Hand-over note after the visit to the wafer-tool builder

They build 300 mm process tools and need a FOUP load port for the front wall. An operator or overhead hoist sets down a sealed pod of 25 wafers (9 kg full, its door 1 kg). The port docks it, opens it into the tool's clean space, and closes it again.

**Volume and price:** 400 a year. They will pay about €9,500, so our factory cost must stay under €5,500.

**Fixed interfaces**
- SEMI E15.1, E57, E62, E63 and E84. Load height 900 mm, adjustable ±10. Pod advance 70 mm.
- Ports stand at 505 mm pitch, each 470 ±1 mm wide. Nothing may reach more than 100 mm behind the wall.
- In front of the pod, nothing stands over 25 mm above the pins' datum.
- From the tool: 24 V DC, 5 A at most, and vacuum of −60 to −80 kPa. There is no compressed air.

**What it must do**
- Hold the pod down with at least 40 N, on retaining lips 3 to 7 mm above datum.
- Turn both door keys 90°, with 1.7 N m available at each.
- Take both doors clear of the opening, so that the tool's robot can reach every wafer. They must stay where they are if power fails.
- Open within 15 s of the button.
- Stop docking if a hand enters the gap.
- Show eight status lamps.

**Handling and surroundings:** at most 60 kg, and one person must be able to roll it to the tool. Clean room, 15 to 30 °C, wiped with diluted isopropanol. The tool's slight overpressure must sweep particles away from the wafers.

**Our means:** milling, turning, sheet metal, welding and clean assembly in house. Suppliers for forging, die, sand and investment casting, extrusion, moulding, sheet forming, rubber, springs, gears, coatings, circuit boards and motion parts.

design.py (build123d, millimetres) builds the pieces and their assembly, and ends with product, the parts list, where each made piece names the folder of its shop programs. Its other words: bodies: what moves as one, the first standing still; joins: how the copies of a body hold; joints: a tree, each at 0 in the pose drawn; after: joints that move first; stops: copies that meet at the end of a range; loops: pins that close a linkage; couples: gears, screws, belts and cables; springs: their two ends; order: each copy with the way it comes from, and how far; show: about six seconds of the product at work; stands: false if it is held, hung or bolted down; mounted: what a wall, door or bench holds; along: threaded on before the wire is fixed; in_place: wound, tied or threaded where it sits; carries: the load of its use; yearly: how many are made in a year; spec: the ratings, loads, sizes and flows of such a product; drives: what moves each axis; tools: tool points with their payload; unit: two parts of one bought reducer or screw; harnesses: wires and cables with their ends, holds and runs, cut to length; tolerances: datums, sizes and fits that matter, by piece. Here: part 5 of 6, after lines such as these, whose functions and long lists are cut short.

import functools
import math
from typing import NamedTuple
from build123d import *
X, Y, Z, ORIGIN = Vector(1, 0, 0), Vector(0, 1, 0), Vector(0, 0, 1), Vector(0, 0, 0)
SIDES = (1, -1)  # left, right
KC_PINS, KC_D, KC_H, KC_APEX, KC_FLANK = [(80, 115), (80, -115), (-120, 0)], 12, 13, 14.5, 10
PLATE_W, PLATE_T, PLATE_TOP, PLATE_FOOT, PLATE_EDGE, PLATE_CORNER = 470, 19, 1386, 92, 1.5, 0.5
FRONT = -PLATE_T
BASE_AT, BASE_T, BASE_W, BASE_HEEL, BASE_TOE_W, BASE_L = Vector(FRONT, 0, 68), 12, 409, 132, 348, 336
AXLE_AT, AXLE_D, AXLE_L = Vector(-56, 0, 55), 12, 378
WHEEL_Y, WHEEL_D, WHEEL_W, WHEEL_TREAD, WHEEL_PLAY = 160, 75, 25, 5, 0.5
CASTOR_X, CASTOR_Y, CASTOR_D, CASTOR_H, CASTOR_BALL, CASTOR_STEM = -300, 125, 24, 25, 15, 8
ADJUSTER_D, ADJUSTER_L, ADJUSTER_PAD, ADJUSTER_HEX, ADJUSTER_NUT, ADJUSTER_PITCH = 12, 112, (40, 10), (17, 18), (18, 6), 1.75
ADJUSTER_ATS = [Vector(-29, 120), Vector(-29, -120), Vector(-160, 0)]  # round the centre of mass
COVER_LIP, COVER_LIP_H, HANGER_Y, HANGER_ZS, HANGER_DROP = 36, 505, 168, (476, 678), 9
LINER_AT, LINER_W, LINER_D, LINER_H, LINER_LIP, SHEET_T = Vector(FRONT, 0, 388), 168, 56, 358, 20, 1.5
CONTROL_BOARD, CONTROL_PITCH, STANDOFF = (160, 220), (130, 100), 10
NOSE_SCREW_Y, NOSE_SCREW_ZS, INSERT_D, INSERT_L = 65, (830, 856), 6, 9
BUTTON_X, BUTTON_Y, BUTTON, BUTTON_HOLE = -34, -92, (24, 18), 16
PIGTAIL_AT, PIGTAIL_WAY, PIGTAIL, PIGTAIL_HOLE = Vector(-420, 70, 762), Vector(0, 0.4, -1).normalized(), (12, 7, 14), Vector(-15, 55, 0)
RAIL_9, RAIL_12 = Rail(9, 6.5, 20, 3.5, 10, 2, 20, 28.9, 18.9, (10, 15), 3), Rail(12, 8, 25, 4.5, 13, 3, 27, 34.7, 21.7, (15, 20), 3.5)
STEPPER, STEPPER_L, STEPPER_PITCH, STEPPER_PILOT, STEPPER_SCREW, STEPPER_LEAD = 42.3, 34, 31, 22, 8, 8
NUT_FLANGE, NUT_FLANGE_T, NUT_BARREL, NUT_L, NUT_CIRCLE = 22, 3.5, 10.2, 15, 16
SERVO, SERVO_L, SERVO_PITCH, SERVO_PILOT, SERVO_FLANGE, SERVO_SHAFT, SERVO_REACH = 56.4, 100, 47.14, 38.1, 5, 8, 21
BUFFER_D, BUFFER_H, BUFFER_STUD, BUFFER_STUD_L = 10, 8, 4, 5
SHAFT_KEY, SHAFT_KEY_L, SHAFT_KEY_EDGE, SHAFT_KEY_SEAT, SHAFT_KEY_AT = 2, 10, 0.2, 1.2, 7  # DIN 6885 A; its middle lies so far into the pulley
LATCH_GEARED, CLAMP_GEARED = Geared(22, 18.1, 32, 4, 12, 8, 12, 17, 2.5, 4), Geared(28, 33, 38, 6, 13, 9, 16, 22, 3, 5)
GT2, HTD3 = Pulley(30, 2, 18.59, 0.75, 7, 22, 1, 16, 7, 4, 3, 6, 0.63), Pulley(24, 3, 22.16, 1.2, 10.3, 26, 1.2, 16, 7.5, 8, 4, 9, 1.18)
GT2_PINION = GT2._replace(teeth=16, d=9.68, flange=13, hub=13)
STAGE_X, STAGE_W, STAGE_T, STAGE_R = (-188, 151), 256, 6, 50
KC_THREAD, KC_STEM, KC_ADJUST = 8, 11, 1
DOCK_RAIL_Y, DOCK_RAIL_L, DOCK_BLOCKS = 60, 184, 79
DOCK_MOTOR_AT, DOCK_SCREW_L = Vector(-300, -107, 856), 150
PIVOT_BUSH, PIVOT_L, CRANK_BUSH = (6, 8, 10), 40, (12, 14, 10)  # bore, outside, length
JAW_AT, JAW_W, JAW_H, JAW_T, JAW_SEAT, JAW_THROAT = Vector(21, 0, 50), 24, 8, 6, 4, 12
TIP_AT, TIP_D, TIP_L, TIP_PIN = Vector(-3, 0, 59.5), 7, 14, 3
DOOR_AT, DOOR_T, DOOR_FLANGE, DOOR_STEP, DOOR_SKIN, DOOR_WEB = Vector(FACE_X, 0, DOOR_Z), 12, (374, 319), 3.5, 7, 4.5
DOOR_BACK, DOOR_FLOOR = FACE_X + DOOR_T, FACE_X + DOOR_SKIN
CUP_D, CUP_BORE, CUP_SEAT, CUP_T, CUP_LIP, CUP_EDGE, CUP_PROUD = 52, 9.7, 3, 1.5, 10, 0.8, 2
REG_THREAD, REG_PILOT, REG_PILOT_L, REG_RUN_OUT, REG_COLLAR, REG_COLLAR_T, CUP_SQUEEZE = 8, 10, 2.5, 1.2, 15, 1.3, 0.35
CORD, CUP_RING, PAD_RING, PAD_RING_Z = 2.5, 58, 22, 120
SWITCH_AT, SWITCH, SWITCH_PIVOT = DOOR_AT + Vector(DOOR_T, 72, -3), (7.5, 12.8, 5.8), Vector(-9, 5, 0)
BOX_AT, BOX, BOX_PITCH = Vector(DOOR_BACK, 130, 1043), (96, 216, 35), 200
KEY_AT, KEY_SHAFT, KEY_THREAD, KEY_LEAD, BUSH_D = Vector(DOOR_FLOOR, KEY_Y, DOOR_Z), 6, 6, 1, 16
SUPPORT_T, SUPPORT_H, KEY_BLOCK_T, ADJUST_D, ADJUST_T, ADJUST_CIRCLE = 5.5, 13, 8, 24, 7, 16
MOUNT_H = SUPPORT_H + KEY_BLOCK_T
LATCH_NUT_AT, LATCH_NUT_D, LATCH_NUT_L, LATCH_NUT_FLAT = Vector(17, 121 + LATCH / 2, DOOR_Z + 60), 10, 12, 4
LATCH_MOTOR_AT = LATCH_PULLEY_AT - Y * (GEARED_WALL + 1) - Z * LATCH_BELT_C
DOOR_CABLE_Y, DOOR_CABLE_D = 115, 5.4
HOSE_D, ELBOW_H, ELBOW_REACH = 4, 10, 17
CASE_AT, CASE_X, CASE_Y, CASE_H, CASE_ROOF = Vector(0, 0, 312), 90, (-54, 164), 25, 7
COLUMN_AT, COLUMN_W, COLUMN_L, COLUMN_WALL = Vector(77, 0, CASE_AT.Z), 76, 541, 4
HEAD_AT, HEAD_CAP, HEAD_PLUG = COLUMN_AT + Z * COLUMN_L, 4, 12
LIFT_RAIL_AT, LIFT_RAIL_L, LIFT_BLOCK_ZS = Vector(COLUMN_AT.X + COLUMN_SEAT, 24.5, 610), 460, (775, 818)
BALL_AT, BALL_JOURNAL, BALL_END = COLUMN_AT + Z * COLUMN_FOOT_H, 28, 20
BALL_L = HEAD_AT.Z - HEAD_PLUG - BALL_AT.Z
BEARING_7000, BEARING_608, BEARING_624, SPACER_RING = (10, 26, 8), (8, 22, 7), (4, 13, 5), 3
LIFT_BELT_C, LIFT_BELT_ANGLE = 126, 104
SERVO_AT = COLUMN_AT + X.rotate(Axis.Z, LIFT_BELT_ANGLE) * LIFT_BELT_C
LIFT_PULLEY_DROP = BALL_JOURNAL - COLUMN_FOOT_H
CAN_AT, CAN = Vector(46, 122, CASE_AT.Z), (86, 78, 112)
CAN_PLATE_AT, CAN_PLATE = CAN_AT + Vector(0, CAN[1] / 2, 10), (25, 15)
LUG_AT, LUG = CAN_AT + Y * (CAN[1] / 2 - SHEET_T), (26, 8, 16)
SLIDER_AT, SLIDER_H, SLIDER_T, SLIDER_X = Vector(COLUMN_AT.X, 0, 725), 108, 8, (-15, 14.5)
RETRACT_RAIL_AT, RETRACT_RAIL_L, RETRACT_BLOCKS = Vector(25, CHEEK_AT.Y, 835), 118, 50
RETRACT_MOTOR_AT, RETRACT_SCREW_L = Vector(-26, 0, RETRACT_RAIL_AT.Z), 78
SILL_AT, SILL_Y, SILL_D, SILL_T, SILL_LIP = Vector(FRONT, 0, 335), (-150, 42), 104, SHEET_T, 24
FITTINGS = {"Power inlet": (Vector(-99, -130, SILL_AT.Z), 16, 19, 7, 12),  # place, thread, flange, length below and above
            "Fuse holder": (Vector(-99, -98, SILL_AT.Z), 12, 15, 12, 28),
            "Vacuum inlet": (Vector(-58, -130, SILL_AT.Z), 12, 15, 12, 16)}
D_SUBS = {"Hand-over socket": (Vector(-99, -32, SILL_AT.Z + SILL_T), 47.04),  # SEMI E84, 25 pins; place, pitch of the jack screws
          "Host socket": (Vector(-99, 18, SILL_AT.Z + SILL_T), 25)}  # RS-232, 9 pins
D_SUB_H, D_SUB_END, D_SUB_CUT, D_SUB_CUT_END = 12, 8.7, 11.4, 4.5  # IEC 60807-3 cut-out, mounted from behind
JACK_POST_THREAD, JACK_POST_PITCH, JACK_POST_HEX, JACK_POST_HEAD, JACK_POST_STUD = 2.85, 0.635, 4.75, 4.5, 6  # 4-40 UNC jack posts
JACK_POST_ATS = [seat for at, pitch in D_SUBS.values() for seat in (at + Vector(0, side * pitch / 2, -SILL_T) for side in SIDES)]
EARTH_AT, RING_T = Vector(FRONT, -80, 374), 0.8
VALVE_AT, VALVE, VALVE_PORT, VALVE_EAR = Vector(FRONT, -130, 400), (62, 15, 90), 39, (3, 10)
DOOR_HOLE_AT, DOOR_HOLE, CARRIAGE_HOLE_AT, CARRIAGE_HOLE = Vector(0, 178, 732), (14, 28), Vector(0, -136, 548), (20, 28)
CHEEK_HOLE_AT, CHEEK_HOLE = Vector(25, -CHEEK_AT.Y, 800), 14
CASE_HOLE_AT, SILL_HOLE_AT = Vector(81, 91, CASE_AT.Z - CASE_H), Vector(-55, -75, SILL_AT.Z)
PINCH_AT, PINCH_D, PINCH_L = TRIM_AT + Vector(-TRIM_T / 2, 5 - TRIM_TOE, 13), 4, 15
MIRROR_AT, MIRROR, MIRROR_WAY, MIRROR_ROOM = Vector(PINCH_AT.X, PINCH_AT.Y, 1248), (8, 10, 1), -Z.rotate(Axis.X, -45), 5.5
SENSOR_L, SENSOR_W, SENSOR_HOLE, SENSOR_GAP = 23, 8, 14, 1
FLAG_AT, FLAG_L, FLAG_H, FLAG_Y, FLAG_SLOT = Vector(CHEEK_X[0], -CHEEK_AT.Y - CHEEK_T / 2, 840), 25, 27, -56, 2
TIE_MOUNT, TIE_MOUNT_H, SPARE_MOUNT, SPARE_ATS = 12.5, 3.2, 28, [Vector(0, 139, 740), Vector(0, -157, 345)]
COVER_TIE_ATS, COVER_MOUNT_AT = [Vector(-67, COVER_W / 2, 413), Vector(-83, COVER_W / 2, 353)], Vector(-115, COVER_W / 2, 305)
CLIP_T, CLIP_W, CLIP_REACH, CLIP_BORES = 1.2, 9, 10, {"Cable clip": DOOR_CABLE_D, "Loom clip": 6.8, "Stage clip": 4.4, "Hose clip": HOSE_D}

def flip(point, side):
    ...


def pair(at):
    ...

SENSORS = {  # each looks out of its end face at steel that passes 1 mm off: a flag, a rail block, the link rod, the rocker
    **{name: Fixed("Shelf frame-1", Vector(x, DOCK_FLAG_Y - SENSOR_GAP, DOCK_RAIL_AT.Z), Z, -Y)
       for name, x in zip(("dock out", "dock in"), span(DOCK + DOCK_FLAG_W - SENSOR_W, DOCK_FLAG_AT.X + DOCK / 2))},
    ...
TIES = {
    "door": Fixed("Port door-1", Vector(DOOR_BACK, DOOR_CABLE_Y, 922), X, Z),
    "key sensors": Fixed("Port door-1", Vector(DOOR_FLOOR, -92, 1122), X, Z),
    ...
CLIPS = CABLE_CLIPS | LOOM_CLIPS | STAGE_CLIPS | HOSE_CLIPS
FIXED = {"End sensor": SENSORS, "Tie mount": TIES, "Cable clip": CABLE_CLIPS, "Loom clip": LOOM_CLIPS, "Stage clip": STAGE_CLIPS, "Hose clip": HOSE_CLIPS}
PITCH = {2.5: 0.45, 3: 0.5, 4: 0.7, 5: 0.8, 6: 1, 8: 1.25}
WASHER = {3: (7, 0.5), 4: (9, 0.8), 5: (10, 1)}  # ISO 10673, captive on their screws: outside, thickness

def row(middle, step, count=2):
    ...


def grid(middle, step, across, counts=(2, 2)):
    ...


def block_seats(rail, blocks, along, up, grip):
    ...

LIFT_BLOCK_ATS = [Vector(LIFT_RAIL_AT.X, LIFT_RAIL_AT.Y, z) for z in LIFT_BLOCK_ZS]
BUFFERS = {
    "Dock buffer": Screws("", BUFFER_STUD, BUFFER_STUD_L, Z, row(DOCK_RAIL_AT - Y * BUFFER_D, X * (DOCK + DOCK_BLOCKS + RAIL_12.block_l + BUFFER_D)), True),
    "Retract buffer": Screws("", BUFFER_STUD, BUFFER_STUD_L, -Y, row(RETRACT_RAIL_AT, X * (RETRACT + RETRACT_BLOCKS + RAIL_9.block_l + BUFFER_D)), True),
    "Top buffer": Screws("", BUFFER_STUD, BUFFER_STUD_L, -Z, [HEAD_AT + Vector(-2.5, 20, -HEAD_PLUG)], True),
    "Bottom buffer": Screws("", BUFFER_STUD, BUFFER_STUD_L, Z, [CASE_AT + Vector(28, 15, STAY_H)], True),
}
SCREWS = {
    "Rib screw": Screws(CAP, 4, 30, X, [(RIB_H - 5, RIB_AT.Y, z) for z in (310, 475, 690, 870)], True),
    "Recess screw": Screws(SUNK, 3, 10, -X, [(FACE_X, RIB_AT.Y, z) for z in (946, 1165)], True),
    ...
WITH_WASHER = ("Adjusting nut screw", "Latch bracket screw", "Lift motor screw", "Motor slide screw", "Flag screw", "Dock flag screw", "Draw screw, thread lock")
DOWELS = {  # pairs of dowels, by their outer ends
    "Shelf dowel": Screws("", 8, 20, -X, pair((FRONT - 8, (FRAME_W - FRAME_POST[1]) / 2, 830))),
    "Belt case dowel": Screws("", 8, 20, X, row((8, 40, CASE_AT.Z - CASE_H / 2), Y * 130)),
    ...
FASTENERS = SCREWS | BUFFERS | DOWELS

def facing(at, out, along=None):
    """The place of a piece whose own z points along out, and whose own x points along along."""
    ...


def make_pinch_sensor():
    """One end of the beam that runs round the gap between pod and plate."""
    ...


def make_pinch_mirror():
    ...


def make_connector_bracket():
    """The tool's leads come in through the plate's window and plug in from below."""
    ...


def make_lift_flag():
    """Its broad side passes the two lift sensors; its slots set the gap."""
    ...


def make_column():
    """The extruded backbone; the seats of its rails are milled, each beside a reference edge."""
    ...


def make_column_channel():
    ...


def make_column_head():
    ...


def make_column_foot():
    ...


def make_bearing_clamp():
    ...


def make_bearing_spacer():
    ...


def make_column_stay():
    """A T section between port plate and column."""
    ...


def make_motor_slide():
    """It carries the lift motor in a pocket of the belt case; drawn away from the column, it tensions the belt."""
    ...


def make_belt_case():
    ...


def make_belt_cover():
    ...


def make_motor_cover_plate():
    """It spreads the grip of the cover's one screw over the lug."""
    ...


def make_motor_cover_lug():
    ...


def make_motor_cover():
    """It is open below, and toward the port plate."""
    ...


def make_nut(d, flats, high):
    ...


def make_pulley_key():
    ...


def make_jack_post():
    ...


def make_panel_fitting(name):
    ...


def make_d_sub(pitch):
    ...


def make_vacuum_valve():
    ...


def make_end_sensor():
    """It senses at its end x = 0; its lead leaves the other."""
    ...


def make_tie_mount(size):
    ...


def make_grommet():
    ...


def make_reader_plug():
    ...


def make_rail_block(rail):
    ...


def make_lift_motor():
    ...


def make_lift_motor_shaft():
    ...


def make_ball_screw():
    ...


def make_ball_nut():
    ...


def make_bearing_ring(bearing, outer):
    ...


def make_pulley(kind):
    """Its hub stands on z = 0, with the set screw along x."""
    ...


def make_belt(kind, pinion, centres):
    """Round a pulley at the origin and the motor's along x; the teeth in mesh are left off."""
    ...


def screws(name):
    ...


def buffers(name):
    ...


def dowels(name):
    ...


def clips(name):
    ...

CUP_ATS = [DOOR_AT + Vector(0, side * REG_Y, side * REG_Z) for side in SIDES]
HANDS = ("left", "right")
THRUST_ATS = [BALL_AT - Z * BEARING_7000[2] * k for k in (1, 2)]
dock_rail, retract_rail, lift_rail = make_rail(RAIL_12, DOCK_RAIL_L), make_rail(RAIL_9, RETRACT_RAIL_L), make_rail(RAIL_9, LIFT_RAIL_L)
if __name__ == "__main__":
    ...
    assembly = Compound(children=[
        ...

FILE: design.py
        Location(COLUMN_AT) * make_column(),  # Column-1
        Location(COLUMN_AT) * make_column_channel(),  # Column channel-1
        Location(HEAD_AT) * make_column_head(),  # Column head-1
        Location(COLUMN_AT) * make_column_foot(),  # Column foot-1
        Location(CASE_AT) * make_column_stay(),  # Column stay-1
        *[facing(at, -X, Z) * lift_rail for at in pair(LIFT_RAIL_AT)],  # Lift rail
        *[facing(flip(at, side), -X, Z) * make_rail_block(RAIL_9) for side in SIDES for at in LIFT_BLOCK_ATS],  # Lift block
        Location(BALL_AT) * make_ball_screw(),  # Ball screw-1
        Location(SLIDER_AT) * make_ball_nut(),  # Ball nut-1
        *[Location(at) * make_bearing_ring(BEARING_7000, True) for at in THRUST_ATS],  # Thrust bearing outer ring
        *[Location(at) * make_bearing_ring(BEARING_7000, False) for at in THRUST_ATS],  # Thrust bearing inner ring
        Location(BALL_AT + Z * BALL_L) * make_bearing_ring(BEARING_608, True),  # Top bearing outer ring-1
        Location(BALL_AT + Z * BALL_L) * make_bearing_ring(BEARING_608, False),  # Top bearing inner ring-1
        Location(BALL_AT) * make_bearing_clamp(),  # Bearing clamp-1
        facing(THRUST_ATS[1], -Z) * make_bearing_spacer(),  # Bearing spacer-1
        facing(THRUST_ATS[1] - Z * SPACER_RING, -Z) * make_nut(BEARING_7000[0], 16, 5),  # Bearing lock nut-1
        Location(CASE_AT) * make_belt_case(),  # Belt case-1
        Location(CASE_AT - Z * CASE_H) * make_belt_cover(),  # Belt cover-1
        Location(SERVO_AT) * make_motor_slide(),  # Motor slide-1
        facing(SERVO_AT, -Z) * make_lift_motor(),  # Lift motor-1
        facing(SERVO_AT, -Z) * make_lift_motor_shaft(),  # Lift motor shaft-1
        *[facing(at - Z * LIFT_PULLEY_DROP, -Z) * make_pulley(HTD3) for at in (COLUMN_AT, SERVO_AT)],  # Lift pulley
        *[facing(at + Vector(HTD3.bore / 2 - SHAFT_KEY_SEAT, 0, -LIFT_PULLEY_DROP - SHAFT_KEY_AT), X, Z) * make_pulley_key() for at in (COLUMN_AT, SERVO_AT)],  # Pulley key
        facing(COLUMN_AT - Z * LIFT_PULLEY_DROP, -Z, SERVO_AT - COLUMN_AT) * make_belt(HTD3, HTD3, LIFT_BELT_C),  # Lift belt-1
        Location(LUG_AT) * make_motor_cover_lug(),  # Motor cover lug-1
        Location(CAN_AT) * make_motor_cover(),  # Motor cover-1
        Location(CAN_PLATE_AT) * make_motor_cover_plate(),  # Motor cover plate-1
        Location(FLAG_AT) * make_lift_flag(),  # Lift flag-1
        Location(SILL_AT) * make_connector_bracket(),  # Connector bracket-1
        Location(FITTINGS["Power inlet"][0]) * make_panel_fitting("Power inlet"),  # Power inlet-1
        Location(FITTINGS["Fuse holder"][0]) * make_panel_fitting("Fuse holder"),  # Fuse holder-1
        Location(FITTINGS["Vacuum inlet"][0]) * make_panel_fitting("Vacuum inlet"),  # Vacuum inlet-1
        *[Location(at + Z * SILL_T) * make_nut(d, flats, 4) for at, d, flats, *_ in FITTINGS.values() if d == 16],  # Inlet nut
        *[Location(at + Z * SILL_T) * make_nut(d, flats, 4) for at, d, flats, *_ in FITTINGS.values() if d == 12],  # Panel nut
        Location(D_SUBS["Hand-over socket"][0]) * make_d_sub(D_SUBS["Hand-over socket"][1]),  # Hand-over socket-1
        Location(D_SUBS["Host socket"][0]) * make_d_sub(D_SUBS["Host socket"][1]),  # Host socket-1
        *[facing(at, -Z) * make_jack_post() for at in JACK_POST_ATS],  # Jack post
        *[Location(at) * make_grommet() for at in (CASE_HOLE_AT, SILL_HOLE_AT + Z * SILL_T)],  # Grommet
        Location(VALVE_AT) * make_vacuum_valve(),  # Vacuum valve-1
        *[facing(at, -Z) * make_pinch_sensor() for at in pair(PINCH_AT)],  # Pinch sensor
        *[facing(at, way) * make_pinch_mirror() for at, way in zip(pair(MIRROR_AT), pair(MIRROR_WAY))],  # Pinch mirror
        *[facing(at, up, along) * make_end_sensor() for _, at, up, along in SENSORS.values()],  # End sensor
        *[facing(at, up, along) * make_tie_mount(TIE_MOUNT) for _, at, up, along in TIES.values()],  # Tie mount
        *[facing(at, X) * make_tie_mount(SPARE_MOUNT) for at in SPARE_ATS],  # Large tie mount
        *[facing(at, Y) * make_tie_mount(TIE_MOUNT) for at in COVER_TIE_ATS],  # Cover tie mount
        facing(COVER_MOUNT_AT, Y) * make_tie_mount(SPARE_MOUNT),  # Large cover tie mount-1
        *clips("Cable clip"),  # Cable clip
        *clips("Loom clip"),  # Loom clip
        *clips("Stage clip"),  # Stage clip
        *clips("Hose clip"),  # Hose clip
        facing(PIGTAIL_AT, PIGTAIL_WAY) * make_reader_plug(),  # Reader plug-1
        *buffers("Dock buffer"),  # Dock buffer
        *buffers("Retract buffer"),  # Retract buffer
        *buffers("Top buffer"),  # Top buffer
        *buffers("Bottom buffer"),  # Bottom buffer
        *screws("Rib screw"),  # Rib screw
        *screws("Recess screw"),  # Recess screw
        *screws("Trim screw"),  # Trim screw
        *screws("Mount block screw"),  # Mount block screw
        *screws("Socket screw"),  # Socket screw
        *screws("Lamp board screw"),  # Lamp board screw
        *screws("Lamp panel screw"),  # Lamp panel screw
        *screws("Hatch screw"),  # Hatch screw
        *screws("Wire strip screw"),  # Wire strip screw
        *screws("Beam sensor screw"),  # Beam sensor screw
        *screws("Side plate screw"),  # Side plate screw
        *screws("Base screw"),  # Base screw
        *screws("Axle block screw"),  # Axle block screw
        *screws("Axle set screw"),  # Axle set screw
        *screws("Collar set screw"),  # Collar set screw
        *screws("Cover post screw"),  # Cover post screw
        *screws("Foot side screw"),  # Foot side screw
        *screws("Foot front screw"),  # Foot front screw
        *screws("Lower cover screw"),  # Lower cover screw
        *screws("Liner screw"),  # Liner screw
        *screws("Standoff screw"),  # Standoff screw
        *screws("Controller screw"),  # Controller screw
        *screws("Shelf screw"),  # Shelf screw
        *screws("Tie bar screw"),  # Tie bar screw
        *screws("Deck screw"),  # Deck screw
        *screws("Guard screw"),  # Guard screw
        *screws("Nose screw"),  # Nose screw
        *screws("Nose floor screw"),  # Nose floor screw
        *screws("Dock rail screw"),  # Dock rail screw
        *screws("Saddle screw"),  # Saddle screw
        *screws("Stage post screw"),  # Stage post screw
        *screws("Stage screw"),  # Stage screw
        *screws("Sensor housing screw"),  # Sensor housing screw
        *screws("Stage board screw"),  # Stage board screw
        *screws("Stage lid screw"),  # Stage lid screw
        *screws("Dock bracket screw"),  # Dock bracket screw
        *screws("Dock motor screw"),  # Dock motor screw
        *screws("Dock nut screw"),  # Dock nut screw
        *screws("Dock nut block screw"),  # Dock nut block screw
        *screws("Clamp bracket screw"),  # Clamp bracket screw
        *screws("Clamp motor screw"),  # Clamp motor screw
        *screws("Draw screw, thread lock"),  # Draw screw, thread lock
        *screws("Hook screw"),  # Hook screw
        *screws("Key mount screw"),  # Key mount screw
        *screws("Adjusting nut screw"),  # Adjusting nut screw
        *screws("Rod guide screw"),  # Rod guide screw
        *screws("Latch carriage screw"),  # Latch carriage screw
        *screws("Latch block screw"),  # Latch block screw
        *screws("Latch nut set screw, thread lock"),  # Latch nut set screw, thread lock
        *screws("Latch bracket screw"),  # Latch bracket screw
        *screws("Latch motor screw"),  # Latch motor screw
        *screws("Door board screw"),  # Door board screw
        *screws("Door box screw"),  # Door box screw
        *screws("Centre cover screw"),  # Centre cover screw
        *screws("Arm screw"),  # Arm screw
        *screws("Arm foot screw"),  # Arm foot screw
        *screws("Crossbar screw"),  # Crossbar screw
        *screws("Retract rail screw"),  # Retract rail screw
        *screws("Retract bracket screw"),  # Retract bracket screw
        *screws("Retract motor screw"),  # Retract motor screw
        *screws("Retract nut screw"),  # Retract nut screw
        *screws("Hood screw"),  # Hood screw
        *screws("Cheek screw"),  # Cheek screw
        *screws("Carriage floor screw"),  # Carriage floor screw
        *screws("Lift rail screw"),  # Lift rail screw
        *screws("Slider screw"),  # Slider screw
        *screws("Ball nut screw"),  # Ball nut screw
        *screws("Bearing clamp screw"),  # Bearing clamp screw
        *screws("Column back screw"),  # Column back screw
        *screws("Column side screw"),  # Column side screw
        *screws("Channel screw"),  # Channel screw
        *screws("Back grease plug"),  # Back grease plug
        *screws("Side grease plug"),  # Side grease plug
        *screws("Column foot screw"),  # Column foot screw
        *screws("Column stay screw"),  # Column stay screw
        *screws("Stay plate screw"),  # Stay plate screw
        *screws("Belt case screw"),  # Belt case screw
        *screws("Lift motor screw"),  # Lift motor screw
        *screws("Belt cover screw"),  # Belt cover screw
        *screws("Lift pulley set screw"),  # Lift pulley set screw
        *screws("Latch pulley set screw"),  # Latch pulley set screw
        *screws("Lug screw"),  # Lug screw
        *screws("Motor cover screw"),  # Motor cover screw
        *screws("Connector bracket screw"),  # Connector bracket screw
        *screws("Earth screw"),  # Earth screw
        *screws("Valve screw"),  # Valve screw
        *screws("Flag screw"),  # Flag screw
        *screws("Dock flag screw"),  # Dock flag screw
        *screws("Dock sensor screw"),  # Dock sensor screw
        *screws("Retract sensor screw"),  # Retract sensor screw
        *screws("Top sensor screw"),  # Top sensor screw
        *screws("Bottom sensor screw"),  # Bottom sensor screw
        *screws("Key sensor screw"),  # Key sensor screw
        *screws("Clamp sensor screw"),  # Clamp sensor screw
        *screws("Door stop screw"),  # Door stop screw
        *screws("Stop set screw"),  # Stop set screw
        *screws("Cable bracket screw"),  # Cable bracket screw
        *screws("Arm clip screw"),  # Arm clip screw
        *screws("Door clip screw"),  # Door clip screw
        *screws("Loop clip screw"),  # Loop clip screw
        *screws("Inlet clip screw"),  # Inlet clip screw
        *screws("Cheek clip screw"),  # Cheek clip screw
        *screws("Saddle clip screw"),  # Saddle clip screw
        *screws("Shelf clip screw"),  # Shelf clip screw
        *screws("Motor slide screw"),  # Motor slide screw
        *dowels("Shelf dowel"),  # Shelf dowel
        *dowels("Belt case dowel"),  # Belt case dowel
        *dowels("Cheek dowel"),  # Cheek dowel
        *dowels("Column dowel"),  # Column dowel
        *dowels("Channel dowel"),  # Channel dowel
    ])


def named(piece, count=2):
    return [f"{piece}-{k + 1}" for k in range(count)]


def ones(*pieces):
    return [f"{piece}-1" for piece in pieces]


def twos(*pieces):
    return [copy for piece in pieces for copy in named(piece)]


def sets(*names):
    return [copy for name in names for copy in named(name, len(FASTENERS[name].each()))]


def made(material, finish, *pieces):
    return {piece: {"folder": piece.lower().replace(" ", "_"), "material": material, "finish": finish} for piece in pieces}


def bought(name, material, finish, grams, threads=()):
    return {"bought": name, "material": material, "finish": finish, "grams": grams} | ({"threads": list(threads)} if threads else {})


def thread(male, d, pitch, points, way, length):
    return [{"male": male, "d": d, "pitch": pitch, "from": Vector(at), "to": Vector(at) + way * length} for at in points]


def held_to(datums, bores, size, position):
    return {"general": "ISO 2768-mK", "datums": [Vector(at) for at in datums], "features": [{"at": Vector(at), "size": size, "position": position} for at in bores]}


def put(copies, way=None, travel=40):
    return {"put": [copies] if isinstance(copies, str) else copies} | ({"from": way, "travel": travel} if way else {})


def screwed(*names, then=()):
    """One step for each way that these screws face; then: the moves that lead on out of a closed room."""
    steps = {}
    for name in names:
        these = FASTENERS[name]
        for copy, (_, out) in zip(sets(name), these.each()):
            step = {"put": [], "path": [out * (these.length + 6), *then]} if then else put([], out, these.length + 1)
            steps.setdefault((name, *out), step)["put"].append(copy)
    return list(steps.values())


def railed(axis, rail, length, at, along, blocks):
    """A pair of rails is screwed down by halves, with the blocks run to the other end."""
    name, steps = f"{axis} rail screw", {}
    for copy, (seat, out) in zip(sets(name), SCREWS[name].each()):
        end = -1 if (seat - at).dot(along) > 1 else 1
        parked = row(at + along * end * (length / 2 - rail.block_l), along * (rail.block_l + 0.1))
        aside = {block: to - was for block, to, was in zip(named(f"{axis} block", 4), 2 * parked, 2 * blocks)}
        steps.setdefault((end, *out), put([], out, SCREWS[name].length + 1) | {"aside": aside})["put"].append(copy)
    return list(steps.values())


def fixed_on(*hosts):
    """The end sensors, tie mounts and clips on these copies."""
    return {copy: part for piece, table in FIXED.items() for copy, part in zip(named(piece, len(table)), table.values()) if part.on in hosts}


def fitted(*hosts):
    return [put(copy, part.up, 70) for copy, part in fixed_on(*hosts).items()]


def group(name, *steps):
    return {"group": name, "steps": list(steps)}


def rail_unit(axis, rail, length, load, grams):
    name = f"profile rail and carriage miniature {rail.size}, standard, {length} long, {load} kN"
    return {f"{axis} rail": bought(name, "bearing steel", "ground steel", grams[0]),
            f"{axis} block": bought(name, "bearing steel", "ground steel", grams[1], thread(False, 3, 0.5, block_seats(rail, [ORIGIN], X, Z, 0), -Z, rail.deep))}


def stepper_unit(axis, length):
    name = f"lead screw stepper motor 17 x 34, Tr8 x 8, {length} long, 1.3 A, 0.26 N m, encoder"
    return {f"{axis} motor": bought(name, "laminated steel", "black paint", 214, thread(False, 3, 0.5, grid(ORIGIN, X * STEPPER_PITCH, Y * STEPPER_PITCH), -Z, 4.5)),
            f"{axis} lead screw": bought(name, "stainless steel 304", "stainless steel", round(0.35 * length)),
            f"{axis} nut": bought(name, "brass", "brass", 14, thread(False, 3, 0.5, row(ORIGIN, X * NUT_CIRCLE), -Z, NUT_FLANGE_T))}


def geared_unit(axis, unit, rating, grams):
    name = f"planetary gear motor {unit.d} mm, 24 V, {rating}, encoder"
    return {f"{axis} motor": bought(name, "steel and zinc", "steel", grams[0], thread(False, unit.screw, PITCH[unit.screw], unit.holes(ORIGIN, X, Y), -Z, unit.deep)),
            f"{axis} motor shaft": bought(name, "steel C45", "steel", grams[1])}


def standoff(length, grams):
    return bought(f"hexagon standoff M3 x {length:g}, male and female", "stainless steel 303", "stainless steel", grams, thread(True, 3, 0.5, [ORIGIN], -Z, 4) + thread(False, 3, 0.5, [Z * length], -Z, 6))


def rail_set(axis, k):
    return [f"{axis} rail-{k}", f"{axis} block-{2 * k - 1}", f"{axis} block-{2 * k}"]


def rings(bearing, k=1):
    return [f"{bearing} bearing outer ring-{k}", f"{bearing} bearing inner ring-{k}"]


AL, AL_SHEET, STAINLESS, BLACK, PLATED = "aluminium 6061-T6", "aluminium 5052-H32", "stainless steel", "black anodised", "nickel"
LIFT_MOTOR = "DC servo motor 57 flange, 24 V, 60 W, 3000 rpm, 0.19 N m, encoder, brake 0.5 N m, keyed shaft"
BALL_SCREW = f"ball screw and nut 12 x 4, thread {BALL_L:g} long, 8.8 kN, keyed end"
LATCH_UNIT = "lead screw 6 x 2 with acetal nut, ends machined"
THRUST_BEARING = "angular contact ball bearing 7000, 10 x 26 x 8"
LIT_BUTTON = "lit push button 18 x 24, 16 mm hole, 24 V 0.3 W"
WHEEL = f"wheel {WHEEL_D} x {WHEEL_W}, plain bore {AXLE_D}, polyurethane tread"
LENSES = [*ones("Green lens", "Amber lens"), *twos("Blue lens", "Red lens", "Yellow lens")]

pieces = {
    **made("aluminium tooling plate", PLATED, "Port plate", "Port door", "Stage plate"),
    **made(AL, PLATED, "Left rib", "Right rib", "Left trim", "Right trim", "Mount block", "Left arm", "Right arm", "Clamp hook", "Door stop"),
    **made(AL_SHEET, PLATED, "Lamp panel", "Deck", "Stage lid"),
    **made(AL, "aluminium", "Mount socket", "Side plate", "Tie bar", "Saddle", "Dock motor bracket", "Dock nut block", "Clamp bracket", "Key support", "Key nut block",
           "Latch carriage", "Latch screw block", "Latch motor bracket", "Bearing clamp", "Cover spacer", "Motor cover lug"),
    **made(AL, BLACK, "Base plate", "Axle block", "Crossbar", "Cheek", "Carriage floor", "Retract motor bracket", "Lift slider", "Column head", "Column foot", "Column stay", "Belt case"),
    **made(AL, "black paint", "Side guard"),
    **made("aluminium 6063-T6", "#2b272d anodised", "Column", "Column channel"),
    **made("aluminium A356", "black paint", "Shelf frame"),
    **made(AL_SHEET, "aluminium", "Door box", "Hood"),
    **made(AL_SHEET, "#2b2928 anodised", "Motor cover", "Belt cover", "Cable bracket"),
    **made(AL_SHEET, "#6b5630 paint", "Slot liner"),
    **made("stainless steel 304", "polished stainless steel", "Lower cover"),
    **made("stainless steel 304", STAINLESS, "Hatch", "Wire strip", "Centre cover", "Cover post", "Clamp lever", "Key lever", "Link rod", "Plunger spring", "Lift flag", "Connector bracket",
           "Motor slide", "Motor cover plate", "Clamp spring", "Dock flag"),
    **made("stainless steel 303", STAINLESS, "Mount bush", "Axle", "Collar", "Hanger stud", "Stage post", "Registration pin", "Bearing spacer", "Rod pin", "Clamp rocker"),
    **made("stainless steel 17-4PH", "polished stainless steel", "Kinematic pin", "Latch key"),
    **made("phosphor bronze", "bronze", "Adjusting nut", "Key roller", "Clamp crank"),
    **made("ABS", "black plastic", "Foot cover", "Shelf cover", "Nose", "Nose spacer", "Nose floor"),
    **made("acetal (POM)", "black plastic", "Sensor housing", "Presence plunger", "Seating plunger", "Clamp roller"),
    **made("acetal (POM)", "white plastic", "Key bush", "Rod guide"),
    **made("PC", "#3a3a38 plastic", "Lamp overlay"),
    **made("PC", "black plastic", "Nose overlay"),
    **made("foam", "dark grey foam", "Overlay tape"),
    **made("FR4", "green plastic", "Lamp board", "Controller board", "Stage board", "Door board"),
    **made("rubber EPDM", "black rubber", "Suction cup"),
    **{f"{colour} lens": {"folder": "lens", "material": "acrylic", "finish": f"{shade} plastic"}
       for colour, shade in (("Green", "#8fa892"), ("Blue", "#8c8cab"), ("Red", "#d9776a"), ("Yellow", "#e3c23c"), ("Amber", "#d9a245"))},
    **{name: {"bought": f"{these.kind} M{these.d:g}x{these.length:g}", "finish": STAINLESS} for name, these in SCREWS.items()},
    **{name: bought(f"socket screw M{d:g} x {length:g} with captive washer, ISO 10644", "stainless steel 304", STAINLESS, round(0.01 * d * d * length, 1),
                    thread(True, d, PITCH[d], [Z * -length], Z, length - 2 * WASHER[d][1])) for name, (_, d, length, *_) in SCREWS.items() if name in WITH_WASHER},
    **{name: {"bought": f"ISO2338 {these.d:g}x{these.length:g}", "finish": STAINLESS} for name, these in DOWELS.items()},
    **{name: bought("rubber buffer 10 x 8, M4 stud", "rubber PU", "black rubber", 2, thread(True, BUFFER_STUD, PITCH[BUFFER_STUD], [ORIGIN], -Z, BUFFER_STUD_L)) for name in BUFFERS},
    **rail_unit("Dock", RAIL_12, DOCK_RAIL_L, 2.84, (120, 34)),
    **rail_unit("Retract", RAIL_9, RETRACT_RAIL_L, 1.86, (45, 16)),
    **rail_unit("Lift", RAIL_9, LIFT_RAIL_L, 1.86, (175, 16)),
    **stepper_unit("Dock", DOCK_SCREW_L),
    **stepper_unit("Retract", RETRACT_SCREW_L),
    **geared_unit("Clamp", CLAMP_GEARED, "60 rpm, 0.6 N m", (171, 5)),
    **geared_unit("Latch", LATCH_GEARED, "400 rpm, 0.07 N m", (75, 2)),
    "Lift motor": bought(LIFT_MOTOR, "laminated steel", "black paint", 950),
    "Lift motor shaft": bought(LIFT_MOTOR, "steel C45", "steel", 20),
    "Ball screw": bought(BALL_SCREW, "bearing steel", "bright steel", 440, thread(True, BEARING_7000[0], 1, [Z * -BALL_JOURNAL], Z, 11)),
    "Ball nut": bought(BALL_SCREW, "bearing steel", "grey steel", 137),
    "Latch lead screw": bought(LATCH_UNIT, "stainless steel 303", STAINLESS, 14),
    "Latch nut": bought(LATCH_UNIT, "acetal (POM)", "white plastic", 1, thread(True, LATCH_NUT_D, 1, [Z * -LATCH_NUT_L / 2], Z, LATCH_NUT_L)),
    "Lift pulley": bought("timing pulley HTD 3M, 24 teeth, 9 mm belt, bore 8 with keyway", "aluminium", "aluminium", 15, thread(False, HTD3.screw, 0.7, [(HTD3.bore / 2, 0, HTD3.hub_l / 2)], X, 4)),
    "Pulley key": bought("parallel key DIN6885 A 2 x 2 x 10, steel C45", "steel C45", "bright steel", 0.3),
    **{piece: bought(f"timing pulley GT2, {kind.teeth} teeth, 6 mm belt, bore 4", "aluminium", "aluminium", grams, thread(False, kind.screw, 0.5, [(kind.bore / 2, 0, kind.hub_l / 2)], X, (kind.hub - kind.bore) / 2))
       for piece, kind, grams in (("Latch pulley", GT2, 10), ("Latch motor pulley", GT2_PINION, 4))},
    "Lift belt": bought("timing belt HTD 3M, 3 mm pitch, 9 wide, endless, 324 long", "rubber", "black rubber", 8) | {"flexible": True},
    "Latch belt": bought("timing belt GT2, 2 mm pitch, 6 wide, endless, 262 long", "rubber", "black rubber", 2) | {"flexible": True},
    "Thrust bearing outer ring": bought(THRUST_BEARING, "bearing steel", "ground steel", 13),
    "Thrust bearing inner ring": bought(THRUST_BEARING, "bearing steel", "ground steel", 6),
    **{f"{place} bearing {ring} ring": {"bought": f"BEARING {number}"} for place, number in (("Top", 608), ("Latch", 624)) for ring in ("outer", "inner")},
    "Height adjuster": bought("levelling foot M12 x 100 with hexagon, pad 40, 3 kN", "steel", "blackened steel", 120, thread(True, ADJUSTER_D, ADJUSTER_PITCH, [Z * ADJUSTER_HEX[1]], Z, ADJUSTER_L - ADJUSTER_HEX[1])),
    "Height lock nut": {"bought": "ISO4035 M12"},
    "Pin lock nut": {"bought": "ISO4035 M8x1"},
    "Stop lock nut": {"bought": "ISO4032 M3", "finish": STAINLESS},
    "Bearing lock nut": {"bought": "ISO4035 M10x1"},
    "Clamp pivot": bought("hardened dowel pin 6 m6 x 40, steel, ISO 8734", "hardened steel, 60 HRC", "ground steel", 8.8),
    "Roller pin": {"bought": f"ISO2338 {TIP_PIN}x{JAW_W}", "finish": STAINLESS},
    **{piece: bought("wrapped composite bush {} x {} x {}".format(*size), "mild steel strip with sintered bronze and PTFE lining", "tin-plated steel", grams)
       for piece, size, grams in (("Pivot bush", PIVOT_BUSH, 1.6), ("Crank bush", CRANK_BUSH, 3.1))},
    "Nose insert": {"bought": f"INSERT M5x{INSERT_L}"},
    "Cross pin": bought("hardened dowel pin 2.5 m6 x 14, steel, ISO 8734", "hardened steel, 60 HRC", "ground steel", 0.5),
    "Cup ring": {"bought": f"ORING {CUP_RING}x{CORD}", "material": "silicone", "finish": "#d9644a rubber"},
    "Pad ring": {"bought": f"ORING {PAD_RING}x{CORD}", "material": "silicone", "finish": "#d9644a rubber"},
    "Controller standoff": bought("hexagon standoff M3 x 10, tapped through", "stainless steel 303", STAINLESS, 1.5, thread(False, 3, 0.5, [ORIGIN], Z, STANDOFF)),
    "Door board standoff": standoff(STANDOFF, 2),
    "Box standoff": standoff(BOX_AT.X + BOX[2] - SHEET_T - DOOR_FLOOR, 8),
    "Wheel": bought(WHEEL, "PA6", "black plastic", 68),
    "Wheel tread": bought(WHEEL, "rubber PU", "#d8d29a rubber", 29),
    "Ball castor": bought("ball castor 15, M8 stem, 50 kg", "steel", "blackened steel", 70, thread(True, CASTOR_STEM, PITCH[CASTOR_STEM], [ORIGIN], Z, BASE_T - 1)),
    "Vacuum elbow": bought("push-in elbow M5, 4 mm tube, swivelling", "brass", PLATED, 5, thread(True, 5, PITCH[5], [ORIGIN], -Z, 3.5)),
    "Vacuum tee": bought("push-in branch tee M5, 4 mm tube, swivelling", "PBT-GF30", "white plastic", 6, thread(True, 5, PITCH[5], [ORIGIN], -Z, 3.5)),
    "Vacuum valve": bought("vacuum unit: solenoid valve 3/2, vacuum switch and filter, 4 mm push-in, 24 V 1.5 W", "PBT-GF30", "light grey plastic", 95),
    **{piece: bought(name, material, finish, grams, thread(True, FITTINGS[piece][1], 1, [ORIGIN], Z, 10)) for piece, name, material, finish, grams in (
        ("Power inlet", "circular panel connector 16, 3 pins, 24 V 7 A", "zinc", PLATED, 12),
        ("Fuse holder", "panel fuse holder 5 x 20 with fuse T 5 A", "PA6", "black plastic", 7),
        ("Vacuum inlet", "push-in bulkhead union, 4 mm tube, M12 x 1", "brass", PLATED, 14))},
    "Inlet nut": bought("panel nut M16 x 1", "brass", PLATED, 3, thread(False, 16, 1, [ORIGIN], Z, 4)),
    "Panel nut": bought("panel nut M12 x 1", "brass", PLATED, 2, thread(False, 12, 1, [ORIGIN], Z, 4)),
    **{piece: bought(f"D-sub panel socket, {pins} pins, with ribbon lead", "PBT-GF30", "steel", grams, thread(False, JACK_POST_THREAD, JACK_POST_PITCH, row(ORIGIN, Y * D_SUBS[piece][1]), Z, 5))
       for piece, pins, grams in (("Hand-over socket", 25, 13), ("Host socket", 9, 7))},
    "Jack post": bought("D-sub jack post 4-40 UNC, male and female", "brass", PLATED, 0.8,
                        thread(True, JACK_POST_THREAD, JACK_POST_PITCH, [ORIGIN], -Z, JACK_POST_STUD) + thread(False, JACK_POST_THREAD, JACK_POST_PITCH, [Z * JACK_POST_HEAD], -Z, JACK_POST_HEAD - 0.5)),
    "Grommet": bought("rubber grommet for a 10 mm hole, 10 x 7, 1.5 mm panel", "rubber EPDM", "black rubber", 0.6),
    "Pinch mirror": bought("front-surface mirror 8 x 10 x 1", "glass", "chrome", 0.2),
    "Pinch sensor": bought("through-beam photoelectric sensor, 4 mm barrel, range 2 m, with leads, 24 V 0.3 W", "stainless steel 303", STAINLESS, 1),
    "End sensor": bought("inductive sensor 8 x 8 x 23, 2.5 mm, NPN, with leads, 24 V 0.3 W", "PBT-GF30", "black plastic", 3),
    "Tie mount": bought("self-adhesive cable tie mount 12.5 x 12.5", "PA6", "white plastic", 0.3),
    "Large tie mount": bought("self-adhesive cable tie mount 28 x 28", "PA6", "dark grey plastic", 1.5),
    "Cover tie mount": bought("self-adhesive cable tie mount 12.5 x 12.5, black", "PA6", "black plastic", 0.3),
    "Large cover tie mount": bought("self-adhesive cable tie mount 28 x 28, white", "PA6", "white plastic", 1.5),
    **{piece: bought(f"nylon P-clip {bore:g} mm, 9 wide, M3", "PA6", "white plastic" if piece == "Loom clip" else "black plastic", 0.6) for piece, bore in CLIP_BORES.items()},
    "Reader plug": bought("wire-to-wire plug, 4 pins at 2.5 mm, for a carrier tag reader", "PA6", "black plastic", 1),
    "Protrusion sensor": bought("through-beam photoelectric sensor head, 24 V 0.3 W", "PBT-GF30", "grey plastic", 6),
    "Pod switch": bought("ultra-miniature microswitch with lever, 30 V 0.1 A", "PBT-GF30", "black plastic", 0.6),
    "Pod switch lever": bought("ultra-miniature microswitch with lever, 30 V 0.1 A", "stainless steel 304", STAINLESS, 0.2),
    "Button body": bought(LIT_BUTTON, "PC", "light grey plastic", 8, thread(True, BUTTON_HOLE, 1, [ORIGIN], -Z, 12)),
    "Button nut": bought("panel nut M16 x 1", "PA6", "black plastic", 1, thread(False, BUTTON_HOLE, 1, [ORIGIN], Z, 4)),
    "Button cap": bought(LIT_BUTTON, "PC", "white plastic", 1),
}

for piece, planned in {
    "Port plate": thread(False, 4, PITCH[4], [at for z in HANGER_ZS for at in pair((FRONT, HANGER_Y, z))], X, PLATE_T),
    "Hanger stud": thread(True, 4, PITCH[4], [ORIGIN], -Z, 16),
    "Base plate": thread(False, ADJUSTER_D, ADJUSTER_PITCH, [at - X * FRONT for at in ADJUSTER_ATS], Z, BASE_T),
    "Stage plate": thread(False, KC_THREAD, 1, [(x, y, 0) for x, y in KC_PINS], -Z, STAGE_T),
    "Kinematic pin": thread(True, KC_THREAD, 1, [ORIGIN], -Z, KC_STEM),
    "Port door": thread(False, REG_THREAD, 1, [at - DOOR_AT + X * DOOR_T for at in CUP_ATS], -X, DOOR_T - CUP_SEAT - REG_PILOT_L - REG_RUN_OUT),
    "Registration pin": thread(True, REG_THREAD, 1, [Z * -DOOR_T], Z, DOOR_T - CUP_SEAT - REG_PILOT_L - REG_RUN_OUT),
    "Latch key": thread(True, KEY_THREAD, KEY_LEAD, [Z * -(DOOR_SKIN + MOUNT_H + ADJUST_T)], Z, ADJUST_T + 3),
    "Adjusting nut": thread(False, KEY_THREAD, KEY_LEAD, [ORIGIN], Z, ADJUST_T),
}.items():
    pieces[piece]["threads"] = planned
pieces["Motor cover screw"]["finish"] = "blackened steel"


def tie(name, d):
    mount = TIES[name]
    return {"tie": f"Tie mount-{list(TIES).index(name) + 1}", "at": mount.at + mount.up * (TIE_MOUNT_H + d / 2), "along": mount.along}


def clip(name):
    piece, (_, at, up, along) = next(piece for piece in CLIP_BORES if name in FIXED[piece]), CLIPS[name]
    return {"by": f"{piece}-{list(FIXED[piece]).index(name) + 1}", "at": at + up * (CLIP_T + CLIP_BORES[piece] / 2), "along": along}


def tape(copy, at, along):
    return {"by": "tape", "on": copy, "at": Vector(at), "along": along}


def lead(copy, at, out, by="lead", **more):
    return {"on": copy, "by": by, "at": Vector(at), "out": out} | more


def plug(board, ref, **more):
    return {"board": f"{board} board-1", "ref": ref} | more


INLINE = {"Protrusion": ("SL 3", Vector(-96, -139, 785)), "Pinch": ("SL 2", Vector(-101, -152, 785))}  # under the shelf, so that it comes off the plate


def inline(name, out, **more):
    return {"by": INLINE[name][0], "at": INLINE[name][1], "out": out, "row": X} | more


def sensor_leads(*names):
    return {name: lead(f"End sensor-{k}", at + up * SENSOR_W / 2 + along * SENSOR_L, along) for k, (name, (_, at, up, along)) in enumerate(SENSORS.items(), 1) if name in names}


def sensing(net):
    return [("+24VS", "AWG28 brown", 0.02), ("GND", "AWG28 blue", 0.02), (net, "AWG28 black", 0.01)]


def encoder(axis):
    return [("+5V", "AWG28 orange", 0.02), ("GND", "AWG28 blue", 0.02), (f"{axis}_EA", "AWG28 yellow", 0.01), (f"{axis}_EB", "AWG28 white", 0.01)]


def stepping(axis):
    return [(f"{axis}_{coil}", f"AWG26 {colour}", 0.9) for coil, colour in (("A1", "black"), ("A2", "green"), ("B1", "red"), ("B2", "blue"))] + encoder(axis)


def brushed(axis, gauge, amps):
    return [(f"{axis}_M1", f"AWG{gauge} red", amps), (f"{axis}_M2", f"AWG{gauge} black", amps)] + encoder(axis)


EMITTER_CABLE, SENSOR_CABLE, SIGNAL_CABLE, ENCODER_CABLE = (2, "cable", 2.2), (3, "cable", 2.4), (4, "cable", 2.7), (4, "screened cable", 3.2)  # cores, kind, diameter


def loom(branches, kind="", cabled=None, hoses=()):
    """Wires from the pins of the plug, in turn, to the pins of each end. An end's last wires may be the cores of a cable, whose screen joins GND at the plug."""
    tips = [(end, pin, *wire) for end, wires in branches.items() for pin, wire in enumerate(wires, 1)]
    loose, cables = [(k, *tip) for k, tip in enumerate(tips, 1)], list(hoses)
    for to, (count, name, d) in (cabled or {}).items():
        cores = [wire for wire in loose if wire[1] == to][-count:]
        loose = [wire for wire in loose if wire not in cores]
        cables.append({"kind": f"{count}x0.08 {name}", "d": d, "from": "plug", "to": to, "cores": [[net, str(k), str(pin), size.split()[1], amps] for k, _, pin, net, size, amps in cores]})
    return {"wires": [[net, f"plug.{k}", f"{end}.{pin}", size + kind, amps] for k, end, pin, net, size, amps in loose], "cables": cables}


def bare(*via):
    return {"via": list(via), "dressed": True}


def dressed(*via, cover="sleeve"):
    """For the clean room, all but the shortest runs are sleeved."""
    return bare(*via) | {"cover": cover}


def bow(*points, step=10):
    """Points at even steps along a smooth curve through these."""
    curve = Edge.make_spline([Vector(point) for point in points])
    count = round(curve.length / step)
    return [curve @ (k / count) for k in range(count + 1)]


def hose(start, end):
    return {"kind": "black PU hose 4x2.5", "d": HOSE_D, "from": start, "to": end}


def side_lead(side):
    """From under a trim, in a bow below the guard, into the shelf."""
    return [flip(at, side) for at in bow((-26, 219, 852), (-38, 217, 840), (-62, 212, 834), (-86, 204, 836), (-99, 193, 837), (-103, 178, 837), step=7)]


# Supplies: 24 V DC, 5 A from the tool, by the power inlet and a T 5 A fuse; from it the controller makes 24 V 0.5 A for the
# sensors and 24 V 0.75 A for the door, each behind a fuse that suits its thin wires, 5 V 1 A for encoders and lamps, and 3.3 V.
# Vacuum, -60 to -80 kPa, comes from the tool. The tool's stop button cuts the 24 V.
#   lift motor, brake, encoder          bridge, switch, inputs                 harness Lift
#   dock motor, encoder, end sensors    stepper driver, inputs                 harness Shelf
#   button, lamp, tag reader plug       input, switch, RS-232 driver           harness Shelf
#   lift up, protrusion, pinch emitter  inputs, sensor supply                  harnesses Shelf, Protrusion, Pinch
#   clamp motor, encoder, end sensor    bridge, inputs                         harness Stage
#   two plungers                        light forks on the stage board         harness Stage
#   retract motor, encoder, sensors     stepper driver, inputs                 harness Carriage, with the door's hose
#   latch motor, encoder                bridge on the door board               harnesses Door, Latch
#   pod switches, key sensors           inputs, by way of the door board       harnesses Door, Door sensors
#   eight lamps, protrusion emitter     shift register on the lamp board       harnesses Lamps, Emitter
#   pinch receiver                      input                                  harness Lamps
#   valve, vacuum switch, lift down     switch, inputs                         harness Valve
#   host and hand-over sockets          RS-232 driver, optocouplers            ribbons Host, Hand-over
MOTOR_LEAD_WAY = (CASE_HOLE_AT - SERVO_AT + Z * CASE_H).normalized()
FITTING_TIPS = {name: at + Z * above for name, (at, *_, above) in FITTINGS.items()}
HOSE_PORTS = [at + X * (DOOR_T + ELBOW_H) for at in CUP_ATS]
harnesses = [
    {"name": "Supply", "after": "Earth screw-1",
     "ends": {"plug": plug("Controller", "J1"),
              "inlet": lead("Power inlet-1", FITTING_TIPS["Power inlet"], Z, "solder", row=X, pitch=4),
              "fuse": lead("Fuse holder-1", FITTING_TIPS["Fuse holder"], Z, "solder", row=X, pitch=6),
              "earth": lead("Port plate-1", EARTH_AT, -Y, "ring M4", row=-X)},
     "holds": {"fork": {"at": Vector(-102, -116, 415), "along": Z}},
     "runs": [bare("inlet", 0, "fork"), bare("fuse", 0, "fork"), bare("fork", 0, Vector(-98, -116, 478), "plug"),
              bare("inlet", 0, Vector(-88, -124, 378), Vector(-50, -112, 378), "earth")],
     "wires": [["+24V in", "inlet.1", "fuse.1", "AWG18 red", 4.2], ["VIN", "fuse.2", "plug.1", "AWG18 red", 4.2], ["GND", "inlet.2", "plug.2", "AWG18 black", 4.2],
               ["PE", "inlet.3", "earth.1", "AWG18 green-yellow"]]},
    *[{"name": name, "after": "Earth screw-1",
       "ends": {"plug": plug("Controller", ref, exit=-Z), "socket": lead(f"{name} socket-1", D_SUBS[f"{name} socket"][0] + Z * D_SUB_H, Z, row=Y)},
       "runs": [["plug", 125, "socket"]],
       "cables": [{"kind": f"ribbon {ways}-way", "from": "plug", "to": "socket", "amps": 0.1}]} for name, ref, ways in (("Hand-over", "J3", 26), ("Host", "J4", 10))],
    {"name": "Lift", "after": "Earth screw-1",
     "ends": {"plug": plug("Controller", "J2", fitted_in_place=True), "motor": lead("Lift motor-1", SERVO_AT + MOTOR_LEAD_WAY * 20 + Z * (SERVO_L - 9), MOTOR_LEAD_WAY)},
     "holds": {"case": {"by": "Grommet-1", "at": CASE_HOLE_AT - Z * SHEET_T / 2, "along": Z}, "bracket": {"by": "Grommet-2", "at": SILL_HOLE_AT + Z * SILL_T / 2, "along": Z}},
     "runs": [dressed("motor", 0, CASE_HOLE_AT + Z * 98, "case"),
              dressed("case", 0, *bow((81, 86, 266), (78, 56, 249), (72, 4, 244), (64, -45, 245), (54, -76, 270), (28, -84, 296), (-25, -82, 303), (-52, -76, 318), step=14), "bracket"),
              dressed("bracket", 0, *map(Vector, ((-62, -82, 365), (-78, -103, 420), (-78, -108, 495))), "plug")],
     **loom({"motor": [*brushed("LIFT", 22, 3.2)[:2], ("+24V", "AWG22 grey", 0.3), ("BRAKE", "AWG22 violet", 0.3), *encoder("LIFT")]}, cabled={"motor": ENCODER_CABLE})},
    {"name": "Valve", "after": "Earth screw-1",
     "ends": {"plug": plug("Controller", "J8", fitted_in_place=True), "valve": lead("Vacuum valve-1", VALVE_AT + Vector(8 - VALVE[0], 0, VALVE[2]), Z), **sensor_leads("lift down")},
     "runs": [dressed("valve", 0, Vector(-80, -124, 538), "plug"), dressed("lift down", 0, Vector(-66, -93, 494), Vector(-70, -100, 540), "plug")],
     **loom({"valve": [("+24VS", "AWG26 red", 0.06), ("VALVE", "AWG26 violet", 0.06), *sensing("VACUUM")], "lift down": sensing("LIFT_DOWN")},
            cabled=dict.fromkeys(("valve", "lift down"), SENSOR_CABLE))},
    {"name": "Vacuum supply", "after": "Earth screw-1",
     "ends": {"inlet": lead("Vacuum inlet-1", FITTING_TIPS["Vacuum inlet"], Z, "fitting"), "valve": lead("Vacuum valve-1", VALVE_AT - X * VALVE_PORT, -Z, "fitting")},
     "runs": [["inlet", 51, "valve"]],
     "cables": [hose("inlet", "valve")]},
    {"name": "Carriage", "after": "Earth screw-1",
     "ends": {"plug": plug("Controller", "J9", fitted_in_place=True), **sensor_leads("door shut", "door back"),
              "motor": lead("Retract motor-1", RETRACT_MOTOR_AT + Vector(6 - STEPPER_L, -STEPPER / 2, -10), -Y),
              "valve": lead("Vacuum valve-1", VALVE_AT + Vector(-VALVE_PORT, 0, VALVE[2]), Z, "fitting"), "tee": lead("Vacuum tee-1", HOSE_PORTS[1] - Z * ELBOW_REACH, -Z, "fitting")},
     "holds": {"cheek": {"at": CHEEK_HOLE_AT + Y * 5, "along": Y}, "moving": clip("carriage"), "fixed": clip("carriage loop"), "fork": {"at": CARRIAGE_HOLE_AT + Vector(-32, 4, 8), "along": X}},
     "runs": [dressed("motor", 0, Vector(-48, -38, 806), Vector(0, -44, 796), "cheek"), dressed("door shut", 0, Vector(-20, -64, 788), Vector(12, -54, 794), "cheek"),
              dressed("door back", 0, *map(Vector, ((75, -72, 881), (72, -83, 868), (58, -83, 812))), "moving"), dressed("cheek", 0, CHEEK_HOLE_AT - Y * 14, Vector(46, -86, 798), "moving"),
              ["tee", 190, Vector(36, -88, 885), Vector(50, -90, 830), "moving"],
              {"via": ["moving", 440, *map(Vector, ((50, -88, 640), (45, -92, 500), (26, -130, 452))), "fixed"], "cover": "braid"},
              {"via": ["fixed", 98, Vector(8, -158, 530), CARRIAGE_HOLE_AT, "fork"], "cover": "braid"}, ["fork", 85, Vector(-56, -130, 536), "valve"], dressed("fork", 0, Vector(-72, -122, 590), "plug")],
     **loom({"motor": stepping("RETRACT"), "door shut": sensing("DOOR_SHUT"), "door back": sensing("DOOR_BACK")}, " flex", hoses=[hose("valve", "tee")])},
    {"name": "Cup hose", "after": "Door clip screw-1",
     "ends": {"tee": lead("Vacuum tee-1", HOSE_PORTS[1] + Z * ELBOW_REACH, Z, "fitting"), "elbow": lead("Vacuum elbow-1", HOSE_PORTS[0] - Z * ELBOW_REACH, -Z, "fitting")},
     "holds": {"tie": tie("cup hose", HOSE_D), "clip": clip("cup hose")},
     "runs": [["tee", 44, "tie", 145, *map(Vector, ((14, -70, 1070), (14, -58, 1106), (14, -32, 1118))), "clip", 125, Vector(15, 38, 1084), Vector(18, 68, 1115), "elbow"]],
     "cables": [hose("tee", "elbow")]},
    {"name": "Door", "after": "Earth screw-1",
     "ends": {"plug": plug("Controller", "J10"), "door": plug("Door", "J1")},
     "holds": {"box": tie("door", DOOR_CABLE_D), "moving": clip("arm"), "fixed": clip("door loop"), "inlet": clip("door inlet")},
     "runs": [["door", 44, "box", 80, "moving"], ["moving", 360, *map(Vector, ((50, 91, 770), (48, 97, 680), (38, 120, 624), (18, 160, 620))), "fixed"],
              ["fixed", 108, Vector(-7, 179, 728), "inlet", 140, Vector(-50, 116, 695), Vector(-82, 108, 655), "plug"]],
     "cables": [{"kind": "10x0.14 grey robot cable", "d": DOOR_CABLE_D, "from": "plug", "to": "door",
                 "cores": [[net, str(pin), str(pin), colour, amps] for pin, (net, colour, amps) in enumerate((
                     ("+24VD>+24V", "brown", 0.4), ("GND", "blue", 0.4), ("LATCH_IN1", "green", 0.01), ("LATCH_IN2", "grey", 0.01),
                     ("+5V", "red", 0.02), ("LATCH_EA", "yellow", 0.01), ("LATCH_EB", "white", 0.01), ("POD_AT", "pink", 0.01),
                     ("KEYS_HOME", "black", 0.01), ("KEYS_TURNED", "violet", 0.01)), 1)]}]},
    {"name": "Latch", "after": "Door board screw-1",
     "ends": {"plug": plug("Door", "J2"), "motor": lead("Latch motor-1", LATCH_MOTOR_AT + Vector(5, -LATCH_GEARED.gearbox - LATCH_GEARED.can, 0), -Y)},
     "runs": [bare("motor", 0, Vector(32, 95, 1010), Vector(36, 112, 996), "plug")],
     **loom({"motor": brushed("LATCH", 26, 0.3)})},
    {"name": "Door sensors", "after": "Door board screw-1",
     "ends": {"plug": plug("Door", "J3"), **sensor_leads("keys home", "keys turned"),
              **{hand: lead(f"Pod switch-{k}", at - Vector(2.5, 0, SWITCH[2] / 2), -Z, row=Y) for k, hand, at in zip((1, 2), HANDS, pair(SWITCH_AT))}},
     "holds": {"tie": tie("key sensors", 3), **{f"{hand} tape": tape("Port door-1", (DOOR_FLOOR + 1.9, y, 1048), Y) for hand, y in zip(HANDS, (84, -56))}},
     "runs": [dressed("keys turned", 0, *map(Vector, ((14, -146, 1139), (17, -130, 1135), (15, -100, 1143), (9, -92, 1139))), "tie"),
              bare("keys home", 0, Vector(8, -103, 1141), Vector(8, -94, 1141), "tie"),
              dressed("tie", 0, *map(Vector, ((21, -90, 1109), (21, -88, 1050), (7, -87, 1044))), "right tape"),
              bare("right", 0, "right tape"), dressed("right tape", 0, "left tape"), bare("left", 0, "left tape"),
              dressed("left tape", 0, *map(Vector, ((8, 94, 1036), (12, 90, 1004), (30, 92, 994))), "plug")],
     **loom({"left": [("POD_AT", "AWG28 black", 0.01), ("POD_LINK", "AWG28 white", 0.01)], "right": [("POD_LINK", "AWG28 white", 0.01), ("GND", "AWG28 blue", 0.01)],
             "keys home": sensing("KEYS_HOME"), "keys turned": sensing("KEYS_TURNED")})},
